We make garden machines and sell them to home owners through a catalogue and local dealers.
We need a robotic lawn mower that works by itself inside a boundary wire and recharges at our station.

1. Volume is 4,000 a year. We have a general machine shop, sheet-metal work and an assembly line. Suppliers do forgings, castings, plastic and rubber mouldings, extrusions, stampings, printed parts, springs, circuit boards and finishes.
2. It keeps lawns of up to 700 m², with slopes of up to 40%.
3. It cuts 250 mm wide. The owner can set the height from 30 mm or lower to 50 mm or higher.
4. It mows for 2 hours on a charge, at a mean draw of 60 W.
5. It docks nose first at our station, which gives 29.4 V and 2 A for 25.9 V lithium-ion batteries. The station's two sprung contacts stand 188 mm apart and 69 mm above the lawn. Each needs a bare metal face of at least 45 x 12 mm, turned outward 38° from straight ahead.
6. It is at most 600 mm long, 450 mm wide and 270 mm high, and weighs at most 12 kg.
7. It stays outdoors all season in sun, rain and wet clippings, protected to IP24. The controls for its settings are shielded from the weather, and it stops mowing in rain.
8. It meets EN 50636-2-107. The blade halts within 2 seconds when the stop control is pressed or the machine is lifted. The stop control works even if the software fails.
9. An obstacle ahead is noticed at 20 N or less. The nose withstands 250 N from straight ahead.
10. The carrying point takes 315 N pulled straight back. The stop control takes 150 N anywhere on its face.
11. A dealer can change the blade, motors and battery with hand tools.

---

**What the lawn asks**

1. **Loads.** I budget 10.7 kg, or 105 N. I design for a 45% climb (24.2°), for margin over 40%: 43 N along the slope, plus about 10 N of rolling drag. Wheels of 210 mm at 41 rpm give 0.45 m/s, so a knock carries ½ × 10.7 × 0.45² = 1.1 J. The swath is 0.25 × 0.45 × 3,600 = 405 m² an hour.

**Wheels, blade and nose in 600 mm**

2. **Two driven rear wheels and one nose caster.** The wheels steer by their speed difference. Four driven wheels would add two 0.8 kg gear motors and bring the mower to 12.3 kg, over the limit.
3. **The blade turns between the wheels,** 75 mm ahead of the axle, with 25 mm from its tips to the tyres. Placed wholly ahead of the tyres, its centre would lie 230 mm forward. With 125 mm of blade, 124 mm of caster sweep and a 155 mm tail, the mower would be 634 mm long.
4. **The batteries stand in the nose.** I estimate the centre of gravity 79 mm ahead of the axle and 114 mm up. At 45%, 105 × (0.079 cos 24.2° − 0.114 sin 24.2°) = 2.7 N m holds the nose down, against an estimated 1.4 N m for starting and grass drag. Over the axle, the 0.8 kg of packs would leave only 0.9 N m.

**Driving up wet grass**

5. **Torque.** Each wheel needs 53 N / 2 × 0.105 m = 2.8 N m; the 100:1 planetary gear motor is rated at 4.5. At its 7 N m peak the shaft key carries 1,400 N over 13 × 1.2 mm, or 90 MPa.
6. **A separate 6203 bearing** sits 36 mm inside the tyre's middle. The gear motor's face is 52 mm inside it, too long an overhang to leave to the gearbox alone. An aluminium support holds bearing and motor on one axis; a 19 mm hexagon drives the wheel.

**A blade that changes height**

7. **Direct drive.** A brushless motor gives 0.25 N m at 3,000 rpm, or 79 W, and a tip speed of 39 m/s. A belt would add a second bearing set under the wet deck.
8. **The motor moves with the blade.** Its 75 mm sleeve slides through the deck; a slit collar with one M5 screw grips it. A flange stops it at 25 mm and a circlip at 60 mm. Spacers under a fixed motor would mean removing the blade for each change. The price is a 4 mm key used from below, with the safety key out.

**Feeling obstacles and hands**

9. **A floating nose bar, not a floating shell.** The shell carries the stop key, whose 150 N would otherwise bear on the collision springs. The bar floats on two posts in slots, so a corner knock swings it. Two springs of about 0.75 N/mm, compressed 5 mm at rest, reach 13.5 N together after 4 mm. Rubber caps take the last 10 mm: ½ × 250 N × 10 mm = 1.25 J. Sides and tail have no collision sensor.
10. **Lifting.** The caster drops 10 mm when the nose rises, taking a magnet from its sensor. A tilt sensor alone would miss a level lift. A safety edge under the tail handle stops the blade before the tail is raised.
11. **Stopping.** The stop switch opens a self-holding circuit that enables all three motor bridges; no controller can restore it. The key's 24 mm guide exceeds the 2 × 0.3 × 23 = 14 mm at which an edge press would jam.

**Rain outside, electronics inside**

12. **The chassis tub is sealed, not the shell.** A shell seal would have to follow two wheel arches. A flat 4 mm foam gasket, squeezed to 2.7 mm against hard stops by ten screws, closes the bay. The shell sheds rain, and a lid shields the keypad. Four pins sense rain.
13. **Energy.** Two seven-cell packs hold 2 × 25.9 × 2.5 = 129.5 Wh, enough for 2.16 hours at 60 W. With all three motors at full rating, 140 W, they last under an hour.
14. **Cables.** The blade leads arch to take up 35 mm of height travel, and the charging leads bow for the bumper's 14 mm. One 17-pin plug serves the shell, with enough cable to stand it beside the mower.

**Making 4,000 a year**

- Injection moulding repays its tools and forms bosses, ribs and screw seats in one shot. Walls are mostly 3 mm, with draft. The shell, its covers, the side guards and the bumper are ASA for sunlight, the tub and bay cover ABS, loaded brackets and wheel discs PA6-GF30, and the caster's guide and roller acetal.
- Wheel supports, motor support and height clamp are die-cast in A380, with stock where bearings or sliding faces are machined.
- Flat and bent metal is laser-cut, so it needs no press tools. The blade is stainless 420, hardened and ground.
- Adapters, blade hub, caster shaft and axle are turned.
- Tyres, bellows, caps and catch loops are pressed in EPDM; flat gaskets are die-cut.
- Springs are coiled to our drawings in stainless steel. Motors, bearings, batteries, coils, switches, connectors and fasteners are bought.

**Assembly**

1. Fit inserts and grommets to the tub. Build each wheel drive outside and slide it in through its port.
2. Fit the cutter sleeve, clamp and hub, then the caster guide, bumper and caster.
3. Fit sensors, coils, boards and batteries, then the handle and rear guard. Route the cables and close the bay.
4. Build the shell, plug it in, screw its front mounts and hook its tail catches.
5. Fit the wheels, then the blade, and the safety key last.

For service, pull the safety key. The blade needs four screws. For motors or batteries, take off the wheels first, since the side guards overlap the tyres, then the shell and bay cover.

**Check against the brief**

1. Volume: suited to the chosen processes; cost is not costed.
2. 700 m²: to be tested. 40% slope: torque is met; grip is to be tested, since it needs a friction coefficient near 0.57.
3. Cut: met, 250 mm wide and 25 to 60 mm high.
4. Two hours: met by calculation at 60 W with new batteries, by only 8%; the mean draw and the loss with age are to be tested. Losing just over 7% would miss it, so the packs need larger cells before release: 3 Ah would still give 2.07 hours after losing a fifth.
5. Station: met, with faces of 54 x 14.5 mm at the given places.
6. Size: met, about 541 x 396 x 239 mm. Mass: budgeted at 10.7 kg, to be weighed.
7. Keypad shield: met. IP24, weathering and rain stop: to be tested.
8. Stop independent of software: met in the circuit. The 2 seconds: not shown. Halting the blade's roughly 0.0011 kg m² from 314 rad/s takes about 0.17 N m throughout, more than coasting gives, and the model has no brake yet. The circuit must short the blade motor's windings, without software, whenever its enable signal falls; the halt is then to be tested. The standard: to be tested. A tail lifted by the shell or the rear guard instead of the handle: missed, since no sensor notices it. Before release, the shell's tail and the rear guard must each get a lift sensor that stops the blade; the model still lacks both. For the shell, it has to be worked out how far the rubber catches let its tail rise before the wheels leave the lawn, and what reads that rise. For the guard, the sensor must feel a hand anywhere along the rim, but not the grass and bumps that the rim meets 40 mm above the lawn.
9. 20 N and 250 N: to be tested.
10. Handle: 315 N puts 79 N of shear on each of four screws; the grip's bending is to be tested. Stop control at 150 N: to be tested.
11. Service: met, though a battery change means taking off the wheels, the shell and ten bay screws.

design.py (build123d, millimetres) builds the pieces and their assembly, and ends with product, the parts list, where each made piece names the folder of its shop programs. Its other words: bodies: what moves as one, the first standing still; joins: how the copies of a body hold; joints: a tree, each at 0 in the pose drawn; after: joints that move first; holds_by: the pair that keeps a setting, or hand, or load; lifted: off the floor for this move; stops: copies that meet at the end of a range; followers: pushed along until they touch; rolls: how it runs on the floor; springs: their two ends; cables: drawn only; order: each copy with the way it comes from, and how far; show: about six seconds of the product at work; along: threaded on before the wire is fixed; bends: pressed aside as the other moves; yearly: how many are made in a year; spec: the ratings, loads, sizes and flows of such a product; turn: leaves its place by turning; drives: what moves each axis. Part 1 of 4:

FILE: design.py
"""Boundary-wire robotic lawn mower: two driven rear wheels, a nose caster and a 250 mm star blade."""
import math
from functools import cache
from itertools import accumulate

from build123d import *

# +x is the mower's left, the nose points to -y, and the origin lies on the lawn under the rear axle.

# ---------------------------------------------------------------- sizes
WALL, DRAFT, PRESS, SLIP, RUNNING, GLUE = 3, 1.5, 0.01, 0.03, 0.12, 0.15
CORNER, ROOT = WALL / 2, WALL / 4  # inside radii of mouldings: between two walls, and at the root of a rib or boss
SIDES = (1, -1)
AXLE_Z = 105

# Shell: rails from the nose over the top to the tail, left half.
# Each row: centre line (y, z); hood crease, valley and shoulder (x, y, z); foot of the side wall (x, y).
SKIN_BASE = 70
SKIN = [
    ((-361, 70), (83, -344, 70), (102, -334, 70), (107, -332, 70), (114, -329)),
    ((-357, 105), (85, -339, 105), (106, -324, 100), (111, -321, 99), (119, -323)),
    ((-349, 138), (87, -331, 136), (110, -312, 123), (117, -309, 121), (126, -312)),
    ((-332, 162), (91, -314, 156), (115, -295, 137), (125, -293, 134), (136, -297)),
    ((-297, 178), (97, -282, 171), (123, -266, 144), (140, -266, 141), (151, -268)),
    ((-235, 195), (109, -226, 189), (133, -216, 150), (160, -216, 146), (171, -217)),
    ((-160, 212), (121, -157, 206), (144, -156, 153), (173, -156, 149), (184, -156)),
    ((-90, 224), (130, -90, 219), (153, -90, 157), (179, -90, 153), (188, -90)),
    ((-25, 229), (136, -25, 225), (156, -25, 165), (179, -25, 160), (185, -25)),
    ((28, 226), (138, 28, 222), (156, 22, 170), (177, 22, 165), (182, 22)),
    ((72, 204), (139, 72, 202), (156, 55, 160), (175, 55, 156), (180, 55)),
    ((101, 168), (139, 104, 166), (156, 80, 140), (173, 78, 137), (178, 76)),
    ((114, 125), (139, 119, 122), (156, 92, 110), (172, 90, 109), (177, 86)),
    ((117, 70), (139, 122, 70), (156, 96, 70), (171, 94, 70), (176, 90)),
]
CREASE_STEP, CREASE_LEDGE, CREASE_BLEND, SHOULDER_BLEND = 3, 2.5, 1.4, 3
NOSE_SPLAY = 3.5  # the crease opens where the nose is steep
GATE_PAD = (0, -19, 230)
ARCH_R, ARCH_X, ARCH_LIP_R = 116, 194.5, 110
SKIRT = [(-400, 89), (-322, 91), (-222, 98), (-121, 106), (-120, 81), (-90, 81), (-89, 135), (150, 135)]  # the shell's lower edge (y, z)

# Top cover and keypad lid: outlines as (half width, run along the hood from the nose's foot, corner radius)
PANEL = [(48, 190, 14), (68, 340, 500), (76, 455, 600), (74, 571, 26)]
PANEL_RECESS = [(23, 273, 5), (34, 385, 700), (39, 546, 8)]
PANEL_H, RECESS_H, PANEL_UNDER, PANEL_GAP = 5.5, 4, 2, 0.05
STOP_RUN, RAIN_RUN, SEAM_RUN, LID_RUN, FINGER_W = 375, 286, 430, 490, 28
COVER_SCREWS = [(32, 226), (49, 325), (58, 392)]
WELL_DEPTH, WELL_FLOOR = 4, 2.5
# The lid swings on two swan-neck arms about a line ahead of its seam and under the hood; (back, up) from that line
HINGE_AHEAD, HINGE_UNDER, LID_SWING, HINGE_X, HINGE_LUG = 16, 5.5, 80, 52, 4
NECK_R, NECK_W, NECK_T, NECK_HOLES = 24.5, 8, 2, [(27, 0), (39, 0)]
COVER_END, LID_FRONT = [(15.5, 12), (16.8, -5)], [(15.8, 12), (23.8, -5)]
KEY_D, KEY_TOP, KEY_RIM, KEY_TRAVEL, KEY_WALL, KEY_CROWN = 46, 11, -0.5, 3, 2.5, 3.5
# The key slides in a long guide and stops on its top; its rim stays 4 clear of the well's floor, which drains
KEY_STEM, KEY_PLAY, KEY_GUIDE, KEY_FLOOR, KEY_DRAINS = 9, 0.25, 24, -10, (6, 7, 19.5)  # drains: number, diameter, radius
KEY_UNDER = KEY_TOP - KEY_CROWN
KEY_FOOT = KEY_UNDER - KEY_TRAVEL - KEY_GUIDE
PROBE_D, PROBE_X, PROBE_FOOT = 2.5, (-6.75, -2.25, 2.25, 6.75), -5
PLUNGER_TIP, PLUNGER_TRAVEL, PLUNGER_GAP = 10.7, 3.2, 0.3  # the switch opens after 0.8, which is 1.1 of the key's travel
SWITCH_AT, SWITCH_PITCH, SWITCH_FOOT, SWITCH_BOSSES = (2.5, 3.2, KEY_FOOT - 3.9 - PLUNGER_GAP - PLUNGER_TIP), 9.5, KEY_FOOT - 5.5, [(30, 11), (-30, 11)]
SWITCH_BRACKET, SWITCH_SETTING, SWITCH_LEG = (72, 17), 2, 4.5  # the switch is set to its key in two slots
KEYPAD_AT, KEYPAD_TILT, KEYPAD_BAY, KEYPAD_TAIL = (0, 41, 199), 25, (56, -1, 83.3), (30, -14)
KEYPAD_DRAIN = (40, 81.5)
KEEPER_X, KEEPER_W, KEEPER_TOP, KEEPER_LIP, CATCH_Y, CATCH_T, CATCH_FOOT, CATCH_SCREW_Z = 88, 24, 150, 2, 116, 6, 100, 124
LOOP_BAR, LOOP_BACK, LOOP_BOW, LOOP_SWING = 5, -1.5, 8, 150
LOOP_PIN, LOOP_PIN_AT, LOOP_STRETCH = 3.4, (-19, 1.85), 1.5  # the rubber loop swings on its own cross bar, and is so much shorter than its seat

# Grille, bumper, charging contacts, side guards
GRILLE, GRILLE_FRAME, GRILLE_H, GRILLE_FLOOR = [(65, 89.5), (58, 146, 12)], 5.5, 6, 2.1
GRILLE_SLOTS, GRILLE_PITCH, GRILLE_SLOT, GRILLE_BARS = 13, 8.6, 3.6, 3.8
GRILLE_SCREW, GRILLE_SEAT = (38.7, -346, 106), 2.5
BUMPER_FOOT, BUMPER_BROW, BUMPER_TOP, BUMPER_END = 55, 84, 88.5, -324
BUMPER_LOW = [(0, -386), (36, -382), (68, -370), (99, -349), (126, -315)]
BUMPER_HIGH = [(0, -377), (35, -374), (66, -364), (96, -345), (124, -313)]
# The bar floats on one post a side, each in a slot: a knock on a corner swings it about the other post, and its ends pass inside the side guards
BUMP_TRAVEL, BUMP_X, BUMP_POST_Y, BUMP_POST_D, BUMP_PLAY, BUMP_SWING = 14, 59, -339, 9, 0.8, 6.5
BUMP_ARM, BUMP_FLOAT = (24, 46.5, -289), 0.2  # the arm's inner and outer edge and its end; its play up and down
BUMP_RIBS, BUMP_RIB_PITCH = 19, 6.6
# A rubber cap of 60 Shore A in each spring takes the last 10 of the stroke, and holds a knock at full speed to about 250 N
BUMP_SPRING_X, BUMP_SPRING_Y, BUMP_SPRING_Z, BUMP_SPRING_D = 40, (-362, -329.5), 78, 14
CAP_D, CAP_FLANGE, CAP_GAP = 9.6, 1.5, 4
BRACKET_W, BRACKET_END, BRACKET_FOOT, BRACKET_RIBS_Z, TONGUE_Z, BRACKET_SCREW_Y = 16, -280.5, 82, 74, 78.3, (-290, -312)
BARREL_Y, BARREL_D, BARREL_FINS, BARREL_PITCH = -321, 17, 4, 4.2
BUMP_MAGNET, MAGNET_D, MAGNET_H, SENSOR_LEAD = (38, -295.5, 99.5), 8, 4, 3  # each sensor stands ahead of its magnet, where the field falls fastest
CONTACT_AT, CONTACT_FACING = (94, -348, 69), (0.62, -0.78, 0.09)
CONTACT_L, CONTACT_W, CONTACT_T, CONTACT_R, CONTACT_SEAT = 54, 14.5, 0.8, 130, -5.5
CONTACT_GATE, GATE_RELIEF = (23.5, 0), (7, 0.8)  # the support is gated on its back, over a dimple (diameter, depth) in its pocket's floor
GUARD_PLAN = [(114, -330), (133, -297), (147.3, -268), (167.3, -217), (179.9, -156), (184, -110)]
GUARD_FRONT, GUARD_WALL = -317, 3
LOUVRES, LOUVRE_FIRST, LOUVRE_PITCH = 8, -137, -10
COMB_TEETH, COMB_FIRST, COMB_PITCH, COMB_ROOT, COMB_TIP = 9, -163, -13.4, 46, 28
FIN, FIN_X, FIN_RIBS = [(-153, 27), (-90, 27), (-116, 80.5), (-122, 80.5)], 196, (-126, -132.5, -139)
GUARD_SCREWS, GUARD_TAB_Z = [(175, -156), (160.3, -223), (131.6, -287)], 85

# Chassis and bay cover
DECK_Z, TAIL_Z, RIM_Z, FLANGE, PLATFORM_Z, DOME_FOOT = 100, 78, 135, 5, 92, 55
BAY = [(123, 97, 14), (123, -112, 3), (160, -118, 14), (160, -162, 30), (132, -212, 60), (104, -276, 40), (74, -318, 20), (30, -334, 30)]
UNDERSIDE = [(-400, DECK_Z), (-29.6, DECK_Z, CORNER), (-29, 76, 21), (29, 76, 21), (29.6, DECK_Z, CORNER), (43.5, DECK_Z, CORNER), (45, TAIL_Z, 5), (200, TAIL_Z)]
DOME_AT, DOME_D, PIVOT_AT, PIVOT_SEAT, PIVOT_RING = (70, -253), 39, (141, -142), 123.5, 34
TUNNEL_Z, TUNNEL_STEP, TUNNEL_GUSSET = UNDERSIDE[2][1], (13, 18), (98, 119)
BAY_SCREWS = [(60, 103), (131, 78), (141, -107), (153, -190), (95, -301)]
BAY_EAR, BAY_TAIL_EAR, BAY_STOP = 11, 8, 7  # the ears at the tail are smaller, to stay inside the shell; each carries a hard stop
BAY_EARS = [(x, y, BAY_TAIL_EAR if y > BAY[0][1] else BAY_EAR) for x, y in BAY_SCREWS]
GASKET_T, SQUEEZE, FOAM_T, FOAM_FITTED = 2, 0.4, 4, 2.7  # rubber is squeezed by a fifth and foam by a third, each down to a hard stop
GASKET_FITTED, BAY_COVER_Z = GASKET_T - SQUEEZE, RIM_Z + FOAM_FITTED
PIVOT_RUBBER, PIVOT_SEAL, PIVOT_SLEEVE, PIVOT_SLOT = (16, 8.4, 3), (14, 8.4, GASKET_T), (8, 4.3, 7), (5.5, 4.5)
BAY_DOME = [(117, 91, 14), (117, -205, 60), (94, -272, 40), (68, -312, 20), (28, -328, 30)]
BAY_ROOF = [(-340, 147), (-264, 176, 40), (-238, 181.5, 60), (-170, 184, 200), (28, 184, 60), (105, 150)]
DECK_GROMMET, GROMMET_D, ROOF_SOCKET, ROOF_VENT, VENT_D = (79, -286), 12, (74, -72, 184), (40, -150, 184), 8
KEY_SOCKET, KEY_SOCKET_D, APRON = (-46, 109), 16, (60, 52)
FLAT_SEAL, FLAT_SEAL_FITTED = 1, 0.8
FLOOR_RIBS, RIB_H = [(57, 59, -212, -34), (0, 133, -184, -182), (0, 56, -134, -132)], 7
MAIN_BOARD_AT, MAIN_BOARD, MAIN_HOLES, MAIN_POST_Z = (0, -174, 120), (200, 72), (94, 30), 113
DRIVE_BOARD_AT, DRIVE_BOARD, DRIVE_HOLES = (0, 15, 139), (136, 80), (64, 36)
DRIVE_PLATE_Z, DRIVE_PLATE_T, DRIVE_POSTS = 131, 2, [(76, -38), (76, 36.5)]
HALL_BOARD, HALL_HOLES, BOARD_T, BUMP_BOARD_Z = (48, 16), 20, 1.6, 110
# The two battery packs stand in the nose: their weight there keeps the caster down on a 45% climb
BATTERY, BATTERY_PAD, PAD_FITTED, CRADLE_TOP, STRAP_T, STRAP_W = (134, 22, 70), (100, 18, 3), 2, 122, 2, 20
BATTERY_PITCH, BATTERY_POST = 25, (98, 20)  # the post's x, and its height over the pack's foot
PACKS = [(DOME_AT[1], PLATFORM_Z + WALL + PAD_FITTED), (DOME_AT[1] + BATTERY_PITCH, DECK_Z + WALL + PAD_FITTED)]

# Tail: handle, guard plate, wheel cleaners
HANDLE = [(62, 50), (86, 50), (86, 131, 22), (0, 139, 300)]
HANDLE_HOLE, HANDLE_FOOT = [(62, 116, 10), (0, 121, 300)], 60
TAIL_SCREWS = [(74, 60), (74, 86)]
GRIP_SWITCH, GRIP_AT, GRIP_GROMMET = (100, 8), (0, 127.2, 66), (44, 73)  # a safety edge under the grip stops the blade before the tail is raised
TAIL_GUARD_Z, TAIL_GUARD_T = 40, 3
TAIL_GUARD, TAIL_END = [(137, 63), (105, 53), (45, 53), (0, 56)], ((137, 108), (0, 155))
TAIL_SLOTS, TAIL_SLOT_PITCH, TAIL_SLOT_Y, TAIL_SLOT_W = (10, 14, 17, 14, 10), 23.3, 103, 7
CLEANER_AT, CLEANER_H, CLEANER_PIVOT, CLEANER_SWING = (130, 119, 50), 24.5, 10, 10
CLEANER_WEB, CLEANER_GRID, CLEANER_SLOT = 4, (-5, (14, 22, 29, 36, 43)), (-13, -3, 11, 14)
CLEANER_SPRING = (-26, (-17, 4.5), 7.3)  # x, y from and to, z

# Wheel drive, along the axle
PAD_X, PORT_D, SUPPORT_FLANGE, SUPPORT_BOLTS = 125, 46, (78, 50, 5), (32, 17)
SPIGOT_D, SPIGOT_L, SUPPORT_NOSE, SEAL_GROOVE = 45.6, 7, (50, 21), (42.8, -4.9, -2.2)
GEAR_D, GEAR_L, GEAR_PILOT, GEAR_PCD, GEAR_SHAFT = 42, 110, 25, 32, (10, 35)
BEARING, BEARING_AT, CLIP_GROOVE = (17, 40, 12), 3.5, (42.5, 1.85)  # 6203 with a DIN 472 ring
HEX_AF, HEX_END_X, ADAPTER_X, KEY_SIZE, KEY_AT, GRUB_AT = 19, 183.6, 128.5, (3, 16), 0, 20.5  # DIN 6885 key
DISC_X, DISC_R, DISC_SCREW_R, DISC_SCREWS, HUB_D, HUB_H = 180, 78.5, 69.5, 5, 36, 6
DISH_AT, DISH_R, DISH_RIM, DISH_DEPTH, DISH_STEP, BEAD, NUT_SEAT = 60, 28, 72, 4, 1.5, (-12, -8), -14
TYRE_R, TYRE_SIDES, LUGS, LUG_DEPTH = 105, (-30, 11), 19, 4.5

# Cutter, drawn at a cutting height of 45
BLADE_AT, CUT_HEIGHT, CUT_RANGE = (0, -75), 45, (25, 60)
BLADE_D, BLADE_T, BLADE_TIP, BLADE_WAIST, BLADE_PCD, BLADE_BORE, BLADE_TURN, BEVEL, BEVEL_L = 250, 2, 16, 35, 25, 16, -15, 25, 60
HUB_FLANGE, HUB_BOSS, HUB_PILOT = (36, 6), (19, 14.5), (BLADE_BORE - 0.2, 1.8)
MOTOR_SHAFT, MOTOR_SHOULDER, HUB_KEY, SHAFT_TAP = 10, 12, (3, 12), 13  # DIN 6885 key; an M4 end screw draws the hub against the shoulder
HEIGHT_TICK = (5, 0.6, 0.3)  # pitch, width and depth of the rings on the motor support that the cutting height is read by
SLEEVE_Z, SLEEVE_D, SLEEVE_L, SLEEVE_FLOOR, SLEEVE_FLANGE, SLEEVE_GROOVE = 60, 75, 89, 4, (84, 4), (72, 2.65)
BLADE_MOTOR, MOTOR_PCD, MOTOR_PILOT, MOTOR_STOP_D = (60, 70), 48, 25, 8
RING_PCD, RING_D, RING_T = 100, 88, 2
CLAMP_H, CLAMP_FLOAT, CLAMP_BORE, CLAMP_WALL, CLAMP_SCREW_R, CLAMP_LUG, CLAMP_SLIT = 12, 0.3, SLEEVE_D + 0.1, 7.5, 45, 16, 3
GUIDE_PIN, GUIDE_PIN_R, GUIDE_PIN_Z, GUIDE_HOLE = (6, 60), 50, 104, 6.8

# Caster
CASTER_AT, CASTER_TURN, TRAIL, ROLLER_D, ROLLER_W, ROLLER_HUB = (0, -304), -147, 24, 68, 44, 6
CARRIER_Z, CARRIER_T, CARRIER_BEND, CARRIER_W, CARRIER_ROUND, AXLE_D = 72, 4, 5, 30, 12, 10
SHAFT_THREAD, AXLE_THREAD = (13, 17), (10, 13)  # tapped and drilled depth
AXLE_SOCKET, AXLE_PILOT = (5.05, 4), (5.1, 6)  # size and depth; an ISO 2936 key of 5 holds the axle while its screw is turned
CASTER_SHAFT, COLLAR, CASTER_DROP, GUIDE_TOP, GUIDE_FLANGE, GUIDE_SCREW_R = 12, (18, 10), 10, 120, (54, 3.5), 20.5
GUIDE_SCREW_ANGLES, SHAFT_TOP, CAP_Z = (90, 230, 310), 137, 138.5

# JST sockets: pitch, width, height, height with the plug in, length past the end pins; and on each board (series, ways, x, y, turn) from its middle
JST = {"VH": (3.96, 8.5, 9.4, 16.5, 3.9), "NV": (5, 8.5, 9.4, 16.5, 5), "PH": (2, 4.5, 6, 8, 3.9)}
# The key loop, the power lead, the charging lead and the CAN lead each have a plug that fits no other socket
MAIN_SOCKETS = {"front pack": ("VH", 3, -68, -28, 0), "rear pack": ("VH", 3, -50, -28, 0), "key": ("NV", 2, -52.5, 28, 0), "power": ("VH", 2, -36, 28, 0), "charge": ("NV", 3, -92, -10, 90),
                "bus": ("PH", 6, 11, 30, 0), "stop": ("PH", 2, 50, 30, 0), "rain": ("PH", 2, 60, 30, 0), "grip": ("PH", 2, 80, 30, 0), "keypad": ("PH", 10, 93, 2, 90),
                "right bump": ("PH", 3, -82, -30, 0), "right coil": ("PH", 2, -4, -30, 0), "lift": ("PH", 3, 42, -30, 0), "left bump": ("PH", 3, 56, -30, 0), "left coil": ("PH", 2, 75, -30, 0)}
DRIVE_SOCKETS = {"power": ("VH", 2, -62, 14, 90), "bus": ("PH", 6, 62, 15, 90), "right": ("VH", 3, -42, -33, 0), "blade": ("VH", 3, 0, -33, 0), "left": ("VH", 3, 42, -33, 0),
                 "right halls": ("PH", 5, -24, -34, 0), "blade halls": ("PH", 5, 62, -16, 90), "left halls": ("PH", 5, 24, -34, 0)}
HALL_SOCKET = (9, 1.6)
LOOM_X, LOOM_Z, LOOM_COMBS, LOOM_WIRE = (-104, -98, 104), 131, (-90, -40), 2.6  # the safety key's two wires and the grip's lead lie in combs along the walls
CABLE_BEND = 3.3  # in diameters

# Pilot holes in plastics
PILOT, INSERT_M4, INSERT_M5 = 2.8, 5, 6


# ---------------------------------------------------------------- shapes that many pieces use
def slope(degrees):
    return math.tan(math.radians(degrees))


def polar(r, degrees, x=0, y=0):
    return x + r * math.cos(math.radians(degrees)), y + r * math.sin(math.radians(degrees))


def both(points):
    """Points of the left side and their mirror images."""
    return [(side * p[0], *p[1:]) for side in SIDES for p in points]


def mirrored(half):
    """A closed outline from its left half."""
    return [*half, *((-p[0], *p[1:]) for p in reversed(half) if p[0])]


def rect(x0, x1, y0, y1):
    return [(x0, y0), (x1, y0), (x1, y1), (x0, y1)]


def outline(points, r=0, inset=0):
    """A closed wire through (x, y) or (x, y, corner radius), drawn in by inset."""
    corners = [Vector(p[0], p[1]) for p in points]
    turn = math.copysign(1, sum(a.cross(b).Z for a, b in zip(corners, corners[1:] + corners[:1])))
    ends = []
    for k, corner in enumerate(corners):
        a, b = (corner - corners[k - 1]).normalized(), (corners[(k + 1) % len(corners)] - corner).normalized()
        corner = corner + Vector(-a.Y - b.Y, a.X + b.X) * (turn * inset / (1 + a.dot(b)))
        radius = points[k][2] if len(points[k]) > 2 else r
        radius = radius and max(radius - inset * turn * math.copysign(1, a.cross(b).Z), 0.3)
        half = math.acos(a.dot(b)) / 2
        reach, sag = radius * math.tan(half), radius / math.cos(half) - radius
        ends.append((corner - a * reach, corner + (b - a).normalized() * sag, corner + b * reach) if radius else (corner, corner))
    edges = []
    for this, following in zip(ends, ends[1:] + ends[:1]):
        edges += [Edge.make_three_point_arc(*this)] if len(this) == 3 else []
        edges.append(Edge.make_line(this[-1], following[0]))
    return Wire(edges)


def pad(points, root, tip, r=0, draft=DRAFT, inset=0, on=Plane.XY):
    """An outline drawn from the height root to the height tip, narrowing by its draft."""
    foot = on.offset(root) * outline(points, r, inset)
    if not draft:
        return Solid.extrude(Face(foot), on.z_dir * (tip - root))
    return Solid.make_loft([foot, on.offset(tip) * outline(points, r, inset + abs(tip - root) * slope(draft))], ruled=True)


def peg(d, root, tip, at=(0, 0), draft=1, on=Plane.XY):
    """A boss, pin or hole of diameter d at the height root, narrowing to the height tip."""
    base = Plane(on.from_local_coords((*at[:2], root)), on.x_dir, on.z_dir * math.copysign(1, tip - root))
    length = abs(tip - root)
    return Solid.make_cone(d / 2, d / 2 - length * slope(draft), length, base) if draft else Solid.make_cylinder(d / 2, length, base)


def rod(d, z0, z1, at=(0, 0), on=Plane.XY):
    return peg(d, z0, z1, at, 0, on)


def pilot(mouth, floor, at=(0, 0), on=Plane.XY):
    """The cored hole for a tapping screw."""
    return peg(PILOT, mouth, floor, at, 0.6, on)


def block(x0, x1, y0, y1, z0, z1):
    return Solid.make_box(abs(x1 - x0), abs(y1 - y0), abs(z1 - z0), Plane((min(x0, x1), min(y0, y1), min(z0, z1))))


def across(points, x0=-260, x1=260, r=0, inset=0):
    """A side outline (y, z) drawn straight across the mower."""
    return pad(points, x0, x1, r, 0, inset, Plane.YZ)


def turned(points, r=0):
    """A half section (radius, z) turned about Z."""
    return Solid.revolve(Face(Plane.XZ * outline(points, r)), 360, Axis.Z)


def tube(outside, bore, length):
    with BuildPart() as part:
        with BuildSketch():
            Circle(outside / 2)
            Circle(bore / 2, mode=Mode.SUBTRACT)
        extrude(amount=length)
    return part.part


def seat(at, way=(0, 0, 1), x_dir=None):
    """The place of a part whose own Z points that way."""
    return Location(Plane(origin=tuple(at), x_dir=x_dir, z_dir=tuple(way)))


def cut(*tools):
    add(list(tools), mode=Mode.SUBTRACT)


def keep(tool):
    add(tool, mode=Mode.INTERSECT)


def eased(solid, r=CORNER, way=(0, 0, -1)):
    """A solid with a radius round its face that looks that way; cut from a moulding, it leaves round inside corners."""
    return solid.solid().fillet(r, max(solid.faces(), key=lambda face: face.normal_at().dot(Vector(way))).edges())


def flared(solid, level, r=ROOT):
    """A boss or rib with a radius at its root, where it leaves the face at that height."""
    ground = block(-500, 500, -500, 500, level, level + math.copysign(9, level - solid.center().Z))
    rooted = (solid + ground).solid()
    return rooted.fillet(r, new_edges(solid, ground, combined=rooted)) - ground


def flipped(shape):
    return shape.mirror(Plane.YZ)


def pair(shape):
    return [shape, flipped(shape)]


# ---------------------------------------------------------------- the skin
RUNS = [0, *accumulate(math.dist(a[0], b[0]) for a, b in zip(SKIN, SKIN[1:]))]


def rail(points):
    return Edge.make_spline([Vector(p) for p in points], parameters=RUNS)


def along(edge, run):
    return Vector(edge.geom_adaptor().Value(run))


def heading(edge, run):
    return (along(edge, min(run + 0.5, RUNS[-1])) - along(edge, max(run - 0.5, 0))).normalized()


@cache
def hood_rails():
    return rail([(0, *row[0]) for row in SKIN]), rail([row[1] for row in SKIN])


def on_hood(x, run, lift=0):
    """A point over the hood, whose crown is a parabola from crease to crease, and the normal there."""
    def point(x, run):
        centre, crease = (along(edge, min(max(run, 0), RUNS[-1])) for edge in hood_rails())
        drop = (crease - centre) * (x / crease.X) ** 2
        return Vector(x, centre.Y + drop.Y, centre.Z + drop.Z)
    normal = (point(x + 1, run) - point(x - 1, run)).cross(point(x, run + 0.5) - point(x, run - 0.5)).normalized()
    return point(x, run) + normal * lift, normal


def hood_plane(run):
    point, normal = on_hood(0, run)
    return Plane(point, (1, 0, 0), normal)


def tent(rows, bands):
    """A solid on the base plane under rails through the rows' points. Each band names the two or three rails that a face runs through."""
    rows = [[Vector(p.X, p.Y, SKIN_BASE if k in (0, len(rows) - 1) or p is row[-1] else p.Z) for p in row] for k, row in enumerate(rows)]
    rails = [rail(points) for points in zip(*rows)]
    through = lambda edges: Shell.make_loft([Wire([edge]) for edge in edges], ruled=len(edges) == 2).face()
    faces = [through([flipped(rails[1]), rails[0], rails[1]]), *(face for band in bands for face in pair(through([rails[k] for k in band])))]
    floor = [edge for face in faces for edge in face.edges() if abs(edge.center().Z - SKIN_BASE) < 0.01]
    solid = Solid(Shell([*faces, Face(Wire.combine(floor, 0.001)[0])]))
    return solid.fix() if solid.volume > 0 else Solid(solid.wrapped.Reversed())


@cache
def hood(lift):
    """All that lies under the hood's crown, lifted by so much."""
    rows = [[on_hood(0, run, lift)[0], on_hood(row[1][0], run, lift)[0]] for run, row in zip(RUNS, SKIN)]
    return tent([[*row, Vector(160, -330 + run * 0.64, 0)] for row, run in zip(rows, RUNS)], [(1, 2)])


def blend(corner, before, after, reach):
    """Three points that round a corner off."""
    a, b = ((point - corner).normalized() * reach for point in (before, after))
    return corner + a, corner + (a + b) / 4, corner + b


@cache
def body(depth):
    """Hood, flanks, shoulders and side walls, so deep under the skin; the crease and the shoulder are blended."""
    rows, normals = [], []
    for run, (centre, crease, valley, shoulder, foot) in zip(RUNS, SKIN):
        crease, valley, up = Vector(crease), Vector(valley), on_hood(crease[0], run)[1]
        out = heading(hood_rails()[1], run).cross(up)
        step = crease - up * CREASE_STEP + out * max(NOSE_SPLAY - run / 150, 1)
        ledge = step + out * CREASE_LEDGE - up * 0.5
        bulge = (ledge + valley) / 2 + (up + out) * 1.2
        rows.append([Vector(0, *centre), crease, step, ledge, bulge, valley, Vector(shoulder), Vector(*foot, SKIN_BASE)])
    rails = [rail(points) for points in zip(*rows)]
    for run, row in zip(RUNS, rows):
        centre, crease, step, ledge, bulge, valley, shoulder, foot = row
        ways = [(Vector(1, 0, 0),) * 2, (Vector(crease.X, 0, 0) * -1 + (crease - centre) * 2, step - crease), (step - crease, ledge - step),
                (ledge - step, bulge * 4 - ledge * 3 - valley), (valley - ledge,) * 2, (valley * 3 - bulge * 4 + ledge, shoulder - valley),
                (shoulder - valley, foot - shoulder), (foot - shoulder,) * 2]
        tangents = [heading(rails[min(k, 6)], run) for k in range(8)]
        normals.append([[way.cross(tangent).normalized() for way in sides] for sides, tangent in zip(ways, tangents)])
    rows = [[p - (a + b) * (depth / (1 + a.dot(b))) for p, (a, b) in zip(*both_rows)] for both_rows in zip(rows, normals)]
    rows = [[centre, *blend(crease, Vector(-crease.X, *tuple(crease + (centre - crease) * 4)[1:]), step, CREASE_BLEND), step, ledge, bulge, valley,
             *blend(shoulder, valley, foot, SHOULDER_BLEND - depth / 2), foot] for centre, crease, step, ledge, bulge, valley, shoulder, foot in rows]
    return tent(rows, [(1, 2, 3), (3, 4), (4, 5), (5, 6, 7), (7, 8), (8, 9, 10), (10, 11)])


def arch_line(r, x):
    """The arch's section at x: a half circle on legs that splay, leaning in by its draft."""
    lean, splay = Plane((x, 0, AXLE_Z), (0, 1, 0), (1, 0, slope(1))), 3
    knee, foot = polar(r, splay), (polar(r, splay)[0] + 45 * slope(splay), polar(r, splay)[1] - 45)
    corners = [(-knee[0], knee[1]), (-foot[0], foot[1]), foot, knee]
    return lean * Wire([Edge.make_three_point_arc(knee, (0, r), corners[0]), *(Edge.make_line(a, b) for a, b in zip(corners, corners[1:]))])


def arch(depth):
    sections = [(ARCH_R - depth, 130 - depth), (ARCH_R - depth, ARCH_X - 2 - depth * 0.6), (ARCH_R - 2 - depth * 0.6, ARCH_X - depth)]
    return Solid.make_loft([arch_line(*s) for s in sections], ruled=True)


def arch_mouth(r):
    return Solid.make_loft([arch_line(r, ARCH_X - 8), arch_line(r, ARCH_X + 70)], ruled=True)


def under_skirt(lift=0):
    return across([*SKIRT, (SKIRT[-1][0], 0), (SKIRT[0][0], 0)], inset=-lift)


def panel(half, low, high, inset, lean, on):
    """A plug along the plane's normal through an outline drawn on the hood; between the lifts low and high its edge leans in."""
    def draped(lift, inset):
        edges = outline(mirrored(half), inset=inset).order_edges()
        return [[on.to_local_coords(on_hood(*tuple(edge @ (k / 6))[:2], lift)[0]) for k in range(7)] for edge in edges]
    foot, head = draped(low, inset), draped(high, inset + lean)
    level = lambda ring, z: [[Vector(p.X, p.Y, z) for p in points] for points in ring]
    rings = [level(foot, -70), foot, head, level(head, 40)]
    return Solid.make_loft([on * Wire([Edge.make_spline(points, parameters=list(range(7))) for points in ring]) for ring in rings], ruled=True)


# ---------------------------------------------------------------- frames
UP, DOWN, LEFT, BACK, AHEAD = (0, 0, 1), (0, 0, -1), (1, 0, 0), (0, 1, 0), (0, -1, 0)
FRONT = Plane.XZ  # its heights run toward the nose
COVER, LID = hood_plane(STOP_RUN), hood_plane(LID_RUN)
FINGER_TAB = hood_plane(PANEL[-1][1] - 5)
HINGE = Plane(hood_plane(SEAM_RUN).location * Pos(0, -HINGE_AHEAD, -HINGE_UNDER))
HINGE_LINE = Plane(HINGE.origin, HINGE.y_dir, LEFT)
PROBES = Plane(on_hood(0, RAIN_RUN)[0], LEFT, COVER.z_dir)
KEYPAD = Plane(KEYPAD_AT, LEFT, (0, slope(KEYPAD_TILT), 1))
WELLS = [Plane(on_hood(x, run)[0], LEFT, COVER.z_dir) for x, run in both(COVER_SCREWS)]
CONTACTS = [Plane(at, Vector(UP).cross(Vector(way)), way) for at, way in zip(both([CONTACT_AT]), both([CONTACT_FACING]))]
AXLE = Plane((0, 0, AXLE_Z), BACK, LEFT)
RING_HOLES = [polar(RING_PCD / 2, 45 + 90 * k) for k in range(4)]
GUIDE_HOLES = [polar(GUIDE_SCREW_R, a) for a in GUIDE_SCREW_ANGLES]
MOTOR_HOLES = [polar(MOTOR_PCD / 2, 45 + 90 * k) for k in range(4)]
PIVOT_TOP, RING_SEAT = BAY_COVER_Z - GASKET_FITTED, DECK_Z - GASKET_FITTED
SHELL_FOOT = PIVOT_TOP + PIVOT_SLEEVE[2]
SLEEVE_STOP = SLEEVE_Z + SLEEVE_L - SLEEVE_FLANGE[1] - (CUT_HEIGHT - CUT_RANGE[0])
CLAMP_Z = RING_SEAT - RING_T - CLAMP_H / 2
RING_Z = CLAMP_Z - CLAMP_H / 2 - RING_T
SLEEVE_CLIP = RING_Z - (CUT_RANGE[1] - CUT_HEIGHT) - SLEEVE_Z
SLEEVE_TICKS = [SLEEVE_CLIP + CUT_RANGE[1] - height for height in range(CUT_RANGE[0] + HEIGHT_TICK[0], CUT_RANGE[1], HEIGHT_TICK[0])]
BRACKET_TOP, BUMP_SENSORS = BUMPER_TOP - WALL - BUMP_FLOAT, both([(BUMP_MAGNET[0], BUMP_MAGNET[1] - SENSOR_LEAD)])
BUMP_SCREWS, BATTERY_SCREWS = both([(BUMP_X, y) for y in BRACKET_SCREW_Y]), both([(BATTERY_POST[0], y, z + BATTERY_POST[1]) for y, z in PACKS])


def corners(x, y, at=(0, 0)):
    return [(at[0] + i * x, at[1] + j * y) for i in SIDES for j in SIDES]


def about(points, at):
    return [(p[0] + at[0], p[1] + at[1], *p[2:]) for p in points]


def local(plane, *solids):
    """Solids of the mower as a piece drawn on that plane sees them."""
    return [plane.location.inverse() * solid for solid in solids]


# ---------------------------------------------------------------- shell
def keypad_bay(depth):
    half, y0, y1 = KEYPAD_BAY
    return eased(pad(rect(-half, half, y0, y1), 165, 245, 8, -4, -depth).split(KEYPAD.offset(-depth)), CORNER + depth, -KEYPAD.z_dir)


def keeper(depth):
    return pair(pad(rect(KEEPER_X - KEEPER_W / 2, KEEPER_X + KEEPER_W / 2, 100, CATCH_Y + CATCH_T), 130, KEEPER_TOP - depth, 3.5, 1, depth))


def cover_wells(depth):
    return [pad(rect(-5, 5, -5, 5), -WELL_DEPTH - depth, 4, 0, -10, -depth, well) for well in WELLS]


@cache
def shell_room(depth=WALL):
    """What lies inside the shell, so deep under its skin."""
    with BuildPart() as room:
        add([body(depth), *pair(arch(depth)), *pair(arch_mouth(ARCH_LIP_R + (WALL - depth) / 4)), *keeper(depth)])
        cut(keypad_bay(depth))
        if depth == WALL:
            fillet(room.edges(Select.NEW), CORNER)
        cut(*cover_wells(depth * WELL_FLOOR / WALL))
    return room.part


def grille_holes():
    x, y, z = GRILLE_SCREW
    return [*pair(pad(rect(x - 3.7, x + 3.7, z - 3.7, 133), -y, 400, 0, -1, on=FRONT)), *(rod(3.8, -y - WALL - 1, 1 - y, at, FRONT) for at in both([(x, z)]))]


def keeper_pockets():
    return [pad(rect(x - 3.5, x + 3.5, KEEPER_TOP - 11, KEEPER_TOP - 3), -CATCH_Y - CATCH_T - 2, 1.8 - CATCH_Y - CATCH_T, 1, 2, on=FRONT) for x, in both([(KEEPER_X - 4.5,), (KEEPER_X + 4.5,)])]


def make_shell():
    with BuildPart() as shell:
        add([body(0), *pair(arch(0)), *keeper(0), pad(about(rect(-5, 5, -5, 5), GATE_PAD), GATE_PAD[2] - 2, GATE_PAD[2], draft=10)])
        cut(under_skirt(), keypad_bay(0), *cover_wells(0), *keeper_pockets())
        cut(shell_room())
        # a lip on each keeper, behind which the catch's loop lies
        back = CATCH_Y + LOOP_BACK + LOOP_BAR + 0.1
        add(pair(pad(rect(KEEPER_X - 8, KEEPER_X + 8, back, back + 2), KEEPER_TOP - 1, KEEPER_TOP + KEEPER_LIP, 0.9, 5)))
        # posts for the front pivots, bosses for the side guards and pads for the grille's screws
        x, y, z = GRILLE_SCREW
        bore = lambda at: [rod(INSERT_M4, SHELL_FOOT, SHELL_FOOT + 9, at), peg(INSERT_M4, SHELL_FOOT + 9, 186, at, 0.6)]
        posts = [peg(12, SHELL_FOOT, 185, at, -0.6).cut(*bore(at)) for at in both([PIVOT_AT])]
        posts += [peg(7.5, GUARD_TAB_Z, 150, at, -0.6).cut(pilot(GUARD_TAB_Z, 151, at)) for at in both(GUARD_SCREWS)]
        posts += pair(pad(rect(x - 6.2, x + 6.2, -360, y + GRILLE_SEAT - 0.15), z - 6.5, 140, 0, -0.5))
        add([post & body(WALL / 2) for post in posts])
        cut(*(pilot(GUARD_TAB_Z, GUARD_TAB_Z + 12, at) for at in both(GUARD_SCREWS)), *grille_holes())
        # under the top cover and the lid: screw holes, and windows for the stop switch, the rain probes and the keypad's plug
        floors = [well.offset(-WELL_DEPTH - WELL_FLOOR / 2).origin for well in WELLS]
        cut(*(rod(4.2, at.Z - 2, at.Z + 2, tuple(at)) for at in floors))
        cut(pad(about(rect(-41, 41, -30, 30), tuple(COVER.origin)), 205, 240, 12, -1), pad(about(rect(-15, 15, -8, 8), tuple(PROBES.origin)), 200, 230, 4, -1))
        cut(pad(about(rect(-13, 13, -6.5, 4), tuple(KEYPAD.from_local_coords(KEYPAD_TAIL))), 197, 212, 0, -1))
        # windows for the lid's hinges, and drains at the foot of the keypad's bay
        window = [(-11, -8.5), (14.5, -8.5), (14.5, 16), (4, 16), (4, 32), (-4, 32), (-4, 16), (-11, 16)]
        cut(*pair(pad(about(window, (HINGE_X, HINGE.origin.Y)), 205, 235, 0, -1)), *(peg(4, 174, 184, at, -1) for at in both([KEYPAD_DRAIN])))
    return shell.part


@cache
def panel_skin(plane_run):
    """The raised panel on the hood, with its chamfered edge and its sunk middle, hollow below."""
    plane = hood_plane(plane_run)
    with BuildPart() as skin:
        add(hood(PANEL_H))
        keep(panel(PANEL, -1, 7, -1, 7, plane))
        cut(hood(PANEL_GAP))
        cut(panel(PANEL_RECESS, 3, 7, 1, -4, plane) - hood(RECESS_H), panel(PANEL, -1, 7, 3, 7, plane) & hood(PANEL_UNDER))
    return skin.part


def hinge_holes(d, places, x1):
    return [half for at in places for half in pair(rod(d, HINGE_X - HINGE_LUG - 1, x1, at, HINGE_LINE))]


def along_hinge(points, x0=-100, x1=100):
    return pad(points, x0, x1, draft=0, on=HINGE_LINE)


def make_top_cover():
    with BuildPart() as cover:
        add(local(COVER, panel_skin(STOP_RUN + 50) - along_hinge([*COVER_END, (COVER_END[1][0], -150), (200, -150), (200, COVER_END[0][1])])))
        # lugs for the lid's arms, and the pads that stop them when it is open
        drawn = Plane(HINGE.origin, LEFT, COVER.z_dir)
        lug = pad(rect(HINGE_X - HINGE_LUG - 0.1, HINGE_X + 0.04, -6.5, 6), 8.3, -5.5, 0, 0.6, on=drawn)
        stop = pad(rect(HINGE_X - 0.5, HINGE_X + NECK_T + 0.5, 8, 14.5), 8.2, 1, 0, 0.6, on=drawn).split(HINGE.offset(NECK_W / 2))
        add(local(COVER, *pair(lug), *pair(stop)))
        cut(*local(COVER, *hinge_holes(4.2, [(0, 0)], HINGE_X + 1)))
        # the stop key's well and guide, the switch's bosses and the screw bosses
        add(peg(KEY_D + 1.4 + 2 * KEY_WALL, 3, KEY_FLOOR))
        cut(peg(KEY_D + 1, KEY_FLOOR + KEY_WALL, 9, draft=-1))
        add([peg(KEY_STEM + 5, KEY_FLOOR + 1, end) for end in (KEY_FOOT + KEY_GUIDE, KEY_FOOT)])
        drains, drain_d, drain_r = KEY_DRAINS
        cut(peg(KEY_STEM + KEY_PLAY, KEY_UNDER, KEY_FOOT, draft=0.55), *(rod(drain_d, KEY_FLOOR, KEY_FLOOR + KEY_WALL, polar(drain_r, k * 360 / drains - 90)) for k in range(drains)))
        add([peg(8, 3, SWITCH_FOOT, at, 0.6) for at in SWITCH_BOSSES])
        cut(*(pilot(SWITCH_FOOT, 1, at) for at in SWITCH_BOSSES))
        add(local(COVER, *(peg(7.5, 3.4, -WELL_DEPTH, on=well) for well in WELLS)))
        cut(*local(COVER, *(pilot(-WELL_DEPTH, 3.6, on=well) for well in WELLS)))
        # the rain probes' plinth
        add(local(COVER, pad(rect(-11, 11, -4, 4), 2.8, 5, 2, 3, on=PROBES), pad(rect(-10, 10, -3, 3), 2.9, -2, 2, on=PROBES)))
        cut(*local(COVER, *(rod(PROBE_D + GLUE, -3, 6, (x, 0), PROBES) for x in PROBE_X)))
    return cover.part


def make_keypad_lid():
    with BuildPart() as lid:
        add(local(LID, panel_skin(STOP_RUN + 50)))
        # the front edge is undercut, so that it swings over the top cover; two ribs take the arms
        cut(*local(LID, along_hinge([*LID_FRONT, (LID_FRONT[1][0], -90), (-300, -90), (-300, LID_FRONT[0][1])])))
        rib = pad(rect(HINGE_X - WALL - 0.1, HINGE_X + 0.1, 0, 60), 28, 5, 0, 0.55, on=Plane(HINGE.origin, LEFT, LID.z_dir))
        add(local(LID, *pair(rib & along_hinge([(22.5, 8.3), (22.5, -3.5), (42, -3.5), (48.5, 6.3)]))))
        cut(*local(LID, *hinge_holes(3.2, NECK_HOLES, HINGE_X + 1)))
        add(local(LID, FINGER_TAB.location * across([(-3, 4.4), (7.5, 4.4, 1.5), (7.5, 2.6), (4.4, 0.4), (3, 0.4), (-3, 3.5)], -FINGER_W / 2, FINGER_W / 2)))
    return lid.part


def make_hinge_arm():
    """Drawn about the hinge line: a spoke, an arc that comes out through the seam, and a tab for the lid's rib."""
    elbow, wrist = polar(NECK_R, -LID_SWING), (NECK_R, 0)
    with BuildPart() as arm:
        with BuildSketch():
            SlotArc(CenterArc((0, 0), NECK_R, -LID_SWING, LID_SWING, mode=Mode.PRIVATE), NECK_W)
            for start, end in (((0, 0), elbow), (wrist, NECK_HOLES[-1])):
                SlotCenterPoint((Vector(start) + Vector(end)) / 2, end, NECK_W)
            Circle(2, mode=Mode.SUBTRACT)
            with Locations(*NECK_HOLES):
                Circle(1.6, mode=Mode.SUBTRACT)
        extrude(amount=NECK_T)
    return arm.part


def make_stop_key():
    r = KEY_D / 2
    with BuildPart() as key:
        with BuildSketch(Plane.XZ):
            add(Face(outline([(0, KEY_TOP), (r - 0.3, KEY_TOP - 0.6, 2.5), (r, KEY_RIM), (r - 2.2, KEY_RIM), (r - 2.5, KEY_UNDER, 0.8), (0, KEY_UNDER)])))
        revolve(axis=Axis.Z)
        add(peg(KEY_STEM, KEY_UNDER, KEY_FOOT, draft=0.55))  # it has the guide's own draft
        chamfer(key.edges().sort_by(Axis.Z)[0], 0.4)
        cut(pilot(KEY_FOOT, KEY_UNDER - 1))
    return key.part


def strip(line, t, radius):
    """The section of a sheet of thickness t, bent square with that inner radius at each corner of its middle line."""
    points, sides = [Vector(p) for p in line], {1: [], -1: []}
    for k, point in enumerate(points):
        ways = [(b - a).normalized() for a, b in zip(points, points[1:])][max(k - 1, 0):k + 1]
        out = sum((Vector(UP).cross(way) for way in ways), Vector()) * (t / 2)
        for side in SIDES:
            bend = radius + t * (ways[0].cross(ways[-1]).Z * side < 0) if len(ways) == 2 else 0
            sides[side].append((*tuple(point + out * side)[:2], bend))
    return Face(outline(sides[1] + sides[-1][::-1]))


def switch_bracket_line():
    _, y, z = SWITCH_AT
    return [(SWITCH_BRACKET[1], SWITCH_FOOT - 0.5), (y + 0.5, SWITCH_FOOT - 0.5), (y + 0.5, z - SWITCH_LEG)]


def make_switch_bracket():
    x, y, z = SWITCH_AT
    with BuildPart() as bracket:
        extrude(Plane.YZ * strip(switch_bracket_line(), 1, 1), amount=SWITCH_BRACKET[0] / 2, both=True)
        cut(*(rod(3.8, SWITCH_FOOT - 2, SWITCH_FOOT, at) for at in SWITCH_BOSSES))
        with BuildSketch(FRONT.offset(-y)):
            with Locations(*[(x + side * SWITCH_PITCH / 2, z) for side in SIDES]):
                SlotCenterToCenter(SWITCH_SETTING, 2.4, rotation=90)
        extrude(amount=-2, mode=Mode.SUBTRACT)
    return bracket.part


def make_grille():
    x, y, z = GRILLE_SCREW
    plug = lambda inset: pad(mirrored(GRILLE), 335, 370, 0, 1, inset - 0.3, FRONT)
    with BuildPart() as grille:
        add(hood(GRILLE_H))
        keep(plug(0))
        cut(hood(0.1))
        field = lambda inset: pad(mirrored([(GRILLE[0][0], GRILLE[0][1] - 2.5), GRILLE[1]]), 335, 370, 0, -2, GRILLE_FRAME + inset, FRONT)
        places = [(k - (GRILLE_SLOTS - 1) / 2) * GRILLE_PITCH for k in range(GRILLE_SLOTS)]
        cut(field(0.2) - hood(GRILLE_BARS))
        cut(*(pad(rect(at - GRILLE_SLOT / 2, at + GRILLE_SLOT / 2, 80, 160), 335, 370, 0, -1, 0.3, FRONT) & field(0.8) - hood(GRILLE_FLOOR) for at in places))
        add([peg(7.2, 354.5, -y, at, 1, FRONT) for at in both([(x, z)])])
        cut(*(pilot(-y, 7.6 - y, at, FRONT) for at in both([(x, z)])))
    return grille.part

def make_catch_plate():
    """Drawn looking at the tail, about its screw. The shell's keeper rests on its top, and a groove in its back holds the loop's cross bar."""
    half, top, (pin_y, pin_z) = KEEPER_W / 2 - 0.2, SKIRT[-1][1] - CATCH_SCREW_Z, LOOP_PIN_AT
    face = rect(-half, half, pin_y + 1.5, top)
    with BuildPart() as plate:
        add(pad(rect(-half, half, CATCH_FOOT - CATCH_SCREW_Z, top), 0, CATCH_T, 2, 0.6))
        cut(pad(face, CATCH_T, CATCH_T - 1, 4, 10, 2.5), peg(4.5, -1, CATCH_T, draft=-0.6))
        cut(pad(face, 0, 2.6, 3, 1, 2.4) - peg(9, 2.6, 0), catch_groove())  # cored out behind
    return plate.part


def catch_groove():
    y, z = LOOP_PIN_AT
    return across([(y - z - 0.1, 0), (y + z + 0.1, 0), (y + z, 2 * z, 1.7), (y - z, 2 * z, 1.7)], -KEEPER_W / 2, KEEPER_W / 2)


def make_catch_loop():
    """A rubber loop round the plate and the keeper; a finger behind its bow draws it up over the keeper's lip."""
    inner, foot, top = KEEPER_W / 2 + 0.3, LOOP_PIN_AT[0] - 4, KEEPER_TOP - CATCH_SCREW_Z - LOOP_STRETCH
    outer = inner + LOOP_BAR
    with BuildPart() as loop:
        with BuildSketch(Plane.XY.offset(LOOP_BACK)):
            add(Face(outline(mirrored([(inner, top, 2), (inner, foot, 2), (outer, foot, 2), (outer, top + LOOP_BOW, 9)]))))
        extrude(amount=LOOP_BAR)
        fillet(loop.edges().filter_by(Plane.XY), 1.5)
        add(rod(LOOP_PIN, -inner - 1, inner + 1, LOOP_PIN_AT, Plane.YZ))
    return loop.part


# ---------------------------------------------------------------- bumper, contacts, side guards
def bumper_body(depth):
    def ring(half, z, inset):
        curve = Edge.make_spline([(*p, z) for p in [*both(half[:0:-1])[len(half) - 1:], *half]])
        points = [curve @ (k / 12) + Vector(UP).cross(curve % (k / 12)) * inset for k in range(13)]
        rear = [points[-1], Vector(points[-1].X, -262, z), Vector(points[0].X, -262, z), points[0]]
        return Wire([Edge.make_spline(points, parameters=list(range(13))), *(Edge.make_line(a, b) for a, b in zip(rear, rear[1:]))])
    rings = [(BUMPER_LOW, BUMPER_FOOT - depth, depth - depth / 10), (BUMPER_LOW, BUMPER_FOOT + 6, depth + 0.5), (BUMPER_HIGH, BUMPER_BROW - depth / 2, depth), (BUMPER_HIGH, BUMPER_TOP - depth, 3 + depth / 2)]
    return Solid.make_loft([ring(*r) for r in rings], ruled=True)


def contact_pocket(plane, reach=8):
    """Its inner end opens toward the nose, the way that the mould's slide leaves"""
    l, w, depth = CONTACT_L / 2 + 3.7, CONTACT_W / 2 + 3, reach - CONTACT_SEAT
    ahead = plane.to_local_coords(plane.origin + Vector(AHEAD))
    dx, dy, grow = ahead.X / ahead.Z * depth, ahead.Y / ahead.Z * depth, depth * slope(1.5)
    mouth = rect(min(dx, 0) - l - grow, max(dx, 0) + l + grow, dy - w - grow, w + grow)
    pocket = Solid.make_loft([plane.offset(CONTACT_SEAT) * outline(rect(-l, l, -w, w), 4), plane.offset(reach) * outline(mouth, 4)], ruled=True)
    dimples = [peg(GATE_RELIEF[0], CONTACT_SEAT, CONTACT_SEAT - GATE_RELIEF[1], at, 50, plane) for at in both([CONTACT_GATE])]
    return eased(pocket, CORNER, -plane.z_dir) + dimples


def brow_slots():
    """They core out the brow over each contact, from behind"""
    return pair(block(BUMP_X + 9.5, 112, -375, -250, 82, 95))


def bumper_room(depth):
    pads = [pad(rect(-CONTACT_L / 2 - 4 - depth, CONTACT_L / 2 + 4 + depth, -30, 30), CONTACT_SEAT - depth, 10, 0, -25, on=plane) for plane in CONTACTS]
    return eased(bumper_body(depth), CORNER, UP).cut(*(solid.cut(*brow_slots()) for solid in pads))


def behind_bumper(lead, top):
    lean = lambda z: (BUMPER_END - lead - (BUMPER_TOP - z) * slope(1), z)
    return across([lean(30), lean(top), (-250, top), (-250, 30)])


def bumper_rib(x):
    """A rib behind the bar, with a slanted foot. Those in front of a spring or a bracket end at the spring's seat."""
    sag, back = x ** 2 / 330, -355 if abs(x) < BUMP_ARM[0] + 3 else BUMP_SPRING_Y[0] - 1
    side = across([(-395, 58), (sag - 378, 58), (back - 0.4, 76), (back, 90), (-395, 90)])
    return pad(rect(x - 1, x + 1, -392, -350), BUMPER_TOP - WALL + 1, BUMPER_FOOT + 4, 0, 0.6) & side & bumper_body(WALL / 2)


def make_bumper():
    under, (inner, outer, end), (seat_y, _), (mx, my, mz) = BUMPER_TOP - WALL, BUMP_ARM, BUMP_SPRING_Y, BUMP_MAGNET
    around_spring = lambda gap, y0, y1: rect(BUMP_SPRING_X - BUMP_SPRING_D / 2 - gap, BUMP_SPRING_X + BUMP_SPRING_D / 2 + gap, y0, y1)
    with BuildPart() as bumper:
        add(bumper_body(0))
        cut(bumper_room(WALL), behind_bumper(0, 100))
        cut(pad(mirrored([(0, -353, 150), (62, -343, 80), (100, -322), (100, -300)]), under - 1, BUMPER_TOP + 1, draft=0))
        # arms, ribbed below and above, with the guide posts and the springs' pockets
        add(pair(pad([(inner, -352), (BUMP_X + 9, -352), (BUMP_X + 9, BUMP_POST_Y + 8, 4), (outer, BUMP_POST_Y + 8, 3), (outer, end, 4), (inner, end, 4)], under, BUMPER_TOP, draft=0)))
        keel = across([(-380, 58), (-372, 58), (-343, CARRIER_Z + CARRIER_T + 1), (-305, CARRIER_Z + CARRIER_T + 1), (-305, 90), (-380, 90)], inner, outer)
        add(pair(pad(rect(inner + 0.9, inner + 4.1, -380, -300), under + 1, BUMPER_FOOT, 0, 0.6) & keel & bumper_body(WALL / 2)))
        fillet(bumper.edges(Select.NEW).filter_by(lambda edge: abs((edge % 0.5).X) < 0.5), ROOT)
        add(pair(flared(pad(rect(mx - 1.3, mx + 1.3, -345, my), BUMPER_TOP - 1, DECK_Z - 2, 0, 0.6), BUMPER_TOP)))
        add([flared(peg(BUMP_POST_D, under + 0.1, TONGUE_Z - BUMP_FLOAT, at, 0.6), under) for at in both([(BUMP_X, BUMP_POST_Y)])])
        cut(*(pilot(TONGUE_Z - BUMP_FLOAT, BUMPER_TOP, at) for at in both([(BUMP_X, BUMP_POST_Y)])))
        foot = BUMP_SPRING_Z - BUMP_SPRING_D / 2
        add(pair(pad(around_spring(2.6, seat_y - 2.6, seat_y + 7), under, foot, 0, 0.6) - pad(around_spring(0.4, seat_y - 0.08, seat_y + 9), foot, under, 0, 0.6)))
        # each magnet's boss is the arm's rear skid under the deck
        add(pair(peg(MAGNET_D + 4.4, BUMPER_TOP, DECK_Z - BUMP_FLOAT, BUMP_MAGNET)))
        cut(*pair(rod(MAGNET_D + GLUE, mz - MAGNET_H, DECK_Z, BUMP_MAGNET)), *pair(peg(MAGNET_D - 1, under, mz - MAGNET_H - 2, BUMP_MAGNET, 2)))
        # the comb of ribs behind the bar, and the contacts' pockets
        add([bumper_rib((k - (BUMP_RIBS - 1) / 2) * BUMP_RIB_PITCH) for k in range(BUMP_RIBS)])
        cut(*(contact_pocket(plane) for plane in CONTACTS), *(rod(4.5, CONTACT_SEAT - WALL - 1, 0, on=plane) for plane in CONTACTS))
    return bumper.part


def trough(middle, half, z):
    """A U that opens upward at the bracket's top, with a round floor about the height z."""
    return [(middle - half - 0.2, BRACKET_TOP), (middle - half, z - half, half - 0.1), (middle + half, z - half, half - 0.1), (middle + half + 0.2, BRACKET_TOP)]


def spring_cradle(wall=0):
    """Its open end leans 4 degrees, where the mould's halves shut on each other"""
    mouth, back, deep = BUMP_SPRING_Y[1] - 7, BUMP_SPRING_Y[1] + wall + 0.1, BRACKET_TOP - 60
    side = across([(mouth, BRACKET_TOP), (mouth + deep * slope(4), 60), (back - deep * slope(0.6), 60), (back, BRACKET_TOP)], 0, 80)
    return pad(trough(BUMP_SPRING_X, BUMP_SPRING_D / 2 + 0.2 + wall, BUMP_SPRING_Z), 300, 350, draft=0, on=FRONT) & side


def bracket_slot():
    """Its mouth is chamfered for the radius on the post"""
    half, front, rear = (BUMP_POST_D + BUMP_PLAY) / 2, BUMP_POST_Y - BUMP_POST_D / 2, BUMP_POST_Y + BUMP_TRAVEL + BUMP_POST_D / 2
    slot = about(mirrored([(half, front, half - 0.1), (half, rear, 1)]), (BUMP_X, 0))
    return pad(slot, BRACKET_TOP, TONGUE_Z, draft=0.6) + pad(slot, BRACKET_TOP, BRACKET_TOP - 1, draft=45, inset=-ROOT)


def make_bumper_bracket_left():
    """A ribbed arm. The slot in its tongue guides and stops the bumper's post; its finned barrel backs the spring and the soft cap."""
    x0, x1, (rear, front) = BUMP_X - BRACKET_W / 2, BUMP_X + BRACKET_W / 2, BRACKET_SCREW_Y
    fins, nose = [x0 - 3.2 - k * BARREL_PITCH for k in range(BARREL_FINS)], BUMP_POST_Y - BUMP_POST_D / 2 - WALL
    barrel = across(trough(BARREL_Y, BARREL_D / 2, BUMP_SPRING_Z - 0.5), 0, x1)
    with BuildPart() as bracket:
        add(pad([(x0, nose, 7.9), (x1, nose, 7.9), (x1, BRACKET_END, 3), (x0, BRACKET_END, 3)], BRACKET_TOP, TONGUE_Z, draft=0.6))
        add(pad(rect(x0 + 0.2, x1 - 0.2, front - 6, BRACKET_END - 0.2), TONGUE_Z, BRACKET_RIBS_Z, 2, 0.6))
        # the deck that the bumper's arm slides on, with a stay under it
        add(pad(rect(fins[-1] - 2.7, x0 + 2, BUMP_SPRING_Y[1] + 1, BRACKET_END - 0.2), BRACKET_TOP, BRACKET_FOOT, 1.5, 0.6))
        add(pad([(fins[-1] - 1, rear + 6), (fins[-1] + 1, rear + 7.5), (x0 + 2, rear - 11), (x0 + 2, rear - 15)], BRACKET_FOOT + 1, TONGUE_Z, 0, 0.6))
        add([pad(rect(x - 1.2, x + 1.2, nose, front), BRACKET_TOP, 60, 0, 0.6) & barrel for x in fins])
        add([pad(rect(fins[-1], fins[0], BARREL_Y - 1.3, BARREL_Y + 1.3), BRACKET_TOP - 1, BUMP_SPRING_Z - 6.5, 0, 0.6), spring_cradle(2.2)])
        add([peg(BUMP_POST_D, BRACKET_TOP, BUMPER_TOP + BUMP_FLOAT, (BUMP_X, y), 0.6) for y in BRACKET_SCREW_Y])
        # pockets between the ribs; the two screws lie in the large ones, of which the front one opens toward the post's washer
        middle, web, half = (rear + front) / 2, 1, 5.5
        pockets = [*(about(rect(-half, half, -half, half), (BUMP_X, y)) for y in BRACKET_SCREW_Y), *(about(rect(side * web, side * half, -3.5, 3.5), (BUMP_X, middle)) for side in SIDES)]
        cut(*(pad(pocket, BRACKET_RIBS_Z, BRACKET_FOOT, 1, 0.6) for pocket in pockets), spring_cradle(), bracket_slot())
        cut(pad(rect(BUMP_X - half, BUMP_X + half, BUMP_POST_Y, front), BRACKET_RIBS_Z, TONGUE_Z, 0, 0.6))
        cut(*(peg(5.5, BRACKET_FOOT - 1, BUMPER_TOP + 1, (BUMP_X, y), 0.6) for y in BRACKET_SCREW_Y))
    return bracket.part


def make_bumper_bracket_right():
    return mirror(make_bumper_bracket_left(), Plane.YZ)


def make_soft_cap():
    """The spring stands on its flange."""
    length, r = BUMP_SPRING_Y[1] - BUMP_SPRING_Y[0] - CAP_GAP, CAP_D / 2
    with BuildPart() as cap:
        add(turned([(0, 0), (BUMP_SPRING_D / 2, 0), (BUMP_SPRING_D / 2, CAP_FLANGE), (r, CAP_FLANGE, 0.5), (r - 0.6, length, 2), (0, length)]))
    return cap.part


def contact_curve(lift):
    return rod(2 * (CONTACT_R + lift), -20, 20, (0, -CONTACT_R), FRONT)


def make_contact_support():
    l, w = CONTACT_L / 2, CONTACT_W / 2
    with BuildPart() as support:
        add(eased(pad(rect(-l - 3.5, l + 3.5, -w - 2.8, w + 2.8), CONTACT_SEAT, 3, 3.8)))
        keep(contact_curve(1.2))
        cut(pad(rect(-l - 0.3, l + 0.3, -w - 0.2, w + 0.2), -4, 3, 1.5, -2) - contact_curve(0))
        cut(*pair(pad(rect(6, 18, -w, w), CONTACT_SEAT, -3, 2, 3)), peg(6, 1, CONTACT_SEAT, draft=1))  # cored out
    return support.part


def make_charging_contact():
    sweep = math.degrees(CONTACT_L / CONTACT_R)
    with BuildPart() as contact:
        with BuildSketch(FRONT):
            with BuildLine():
                arcs = [CenterArc((0, -CONTACT_R), r, 90 - sweep / 2, sweep) for r in (CONTACT_R, CONTACT_R + CONTACT_T)]
                for end in (0, 1):
                    Line(arcs[0] @ end, arcs[1] @ end)
            make_face()
        extrude(amount=CONTACT_W / 2, both=True)
    return contact.part


def guard_wall(inner, outer):
    """The side guard's curve in plan, as a wall between two distances out from it."""
    curves = [Edge.make_spline([(x + out, y, 15) for x, y in GUARD_PLAN]) for out in (inner, outer)]
    ends = [Edge.make_line(curves[0] @ k, curves[1] @ k) for k in (0, 1)]
    return Solid.extrude(Face(Wire([*curves, *ends])), (0, 0, 105))


def guard_rib(y, root, reach, foot, crest):
    """A rib on the inside of the side guard: from foot (z, z) at root in the wall to crest (z, z) at reach inside it"""
    x = Edge.make_spline(GUARD_PLAN).find_intersection_points(Axis((0, y, 0), LEFT))[0].X
    return Solid.make_loft([Plane.YZ.offset(at) * outline(rect(y - half, y + half, *span)) for at, half, span in ((x + root, 1.2, foot), (x - reach, 1, crest))], ruled=True)


def fin_body(depth):
    return pad(FIN, FIN_X - depth, 176, 0, -3, depth, Plane.YZ)


def fin_mouth():
    """The fin is open below, between its ribs."""
    return pad(rect(FIN[0][0] + 8, FIN[1][0] - 6, FIN[0][1] - 3, FIN[0][1] + 4.5), FIN_X - WALL, 176, 0, -4, on=Plane.YZ)
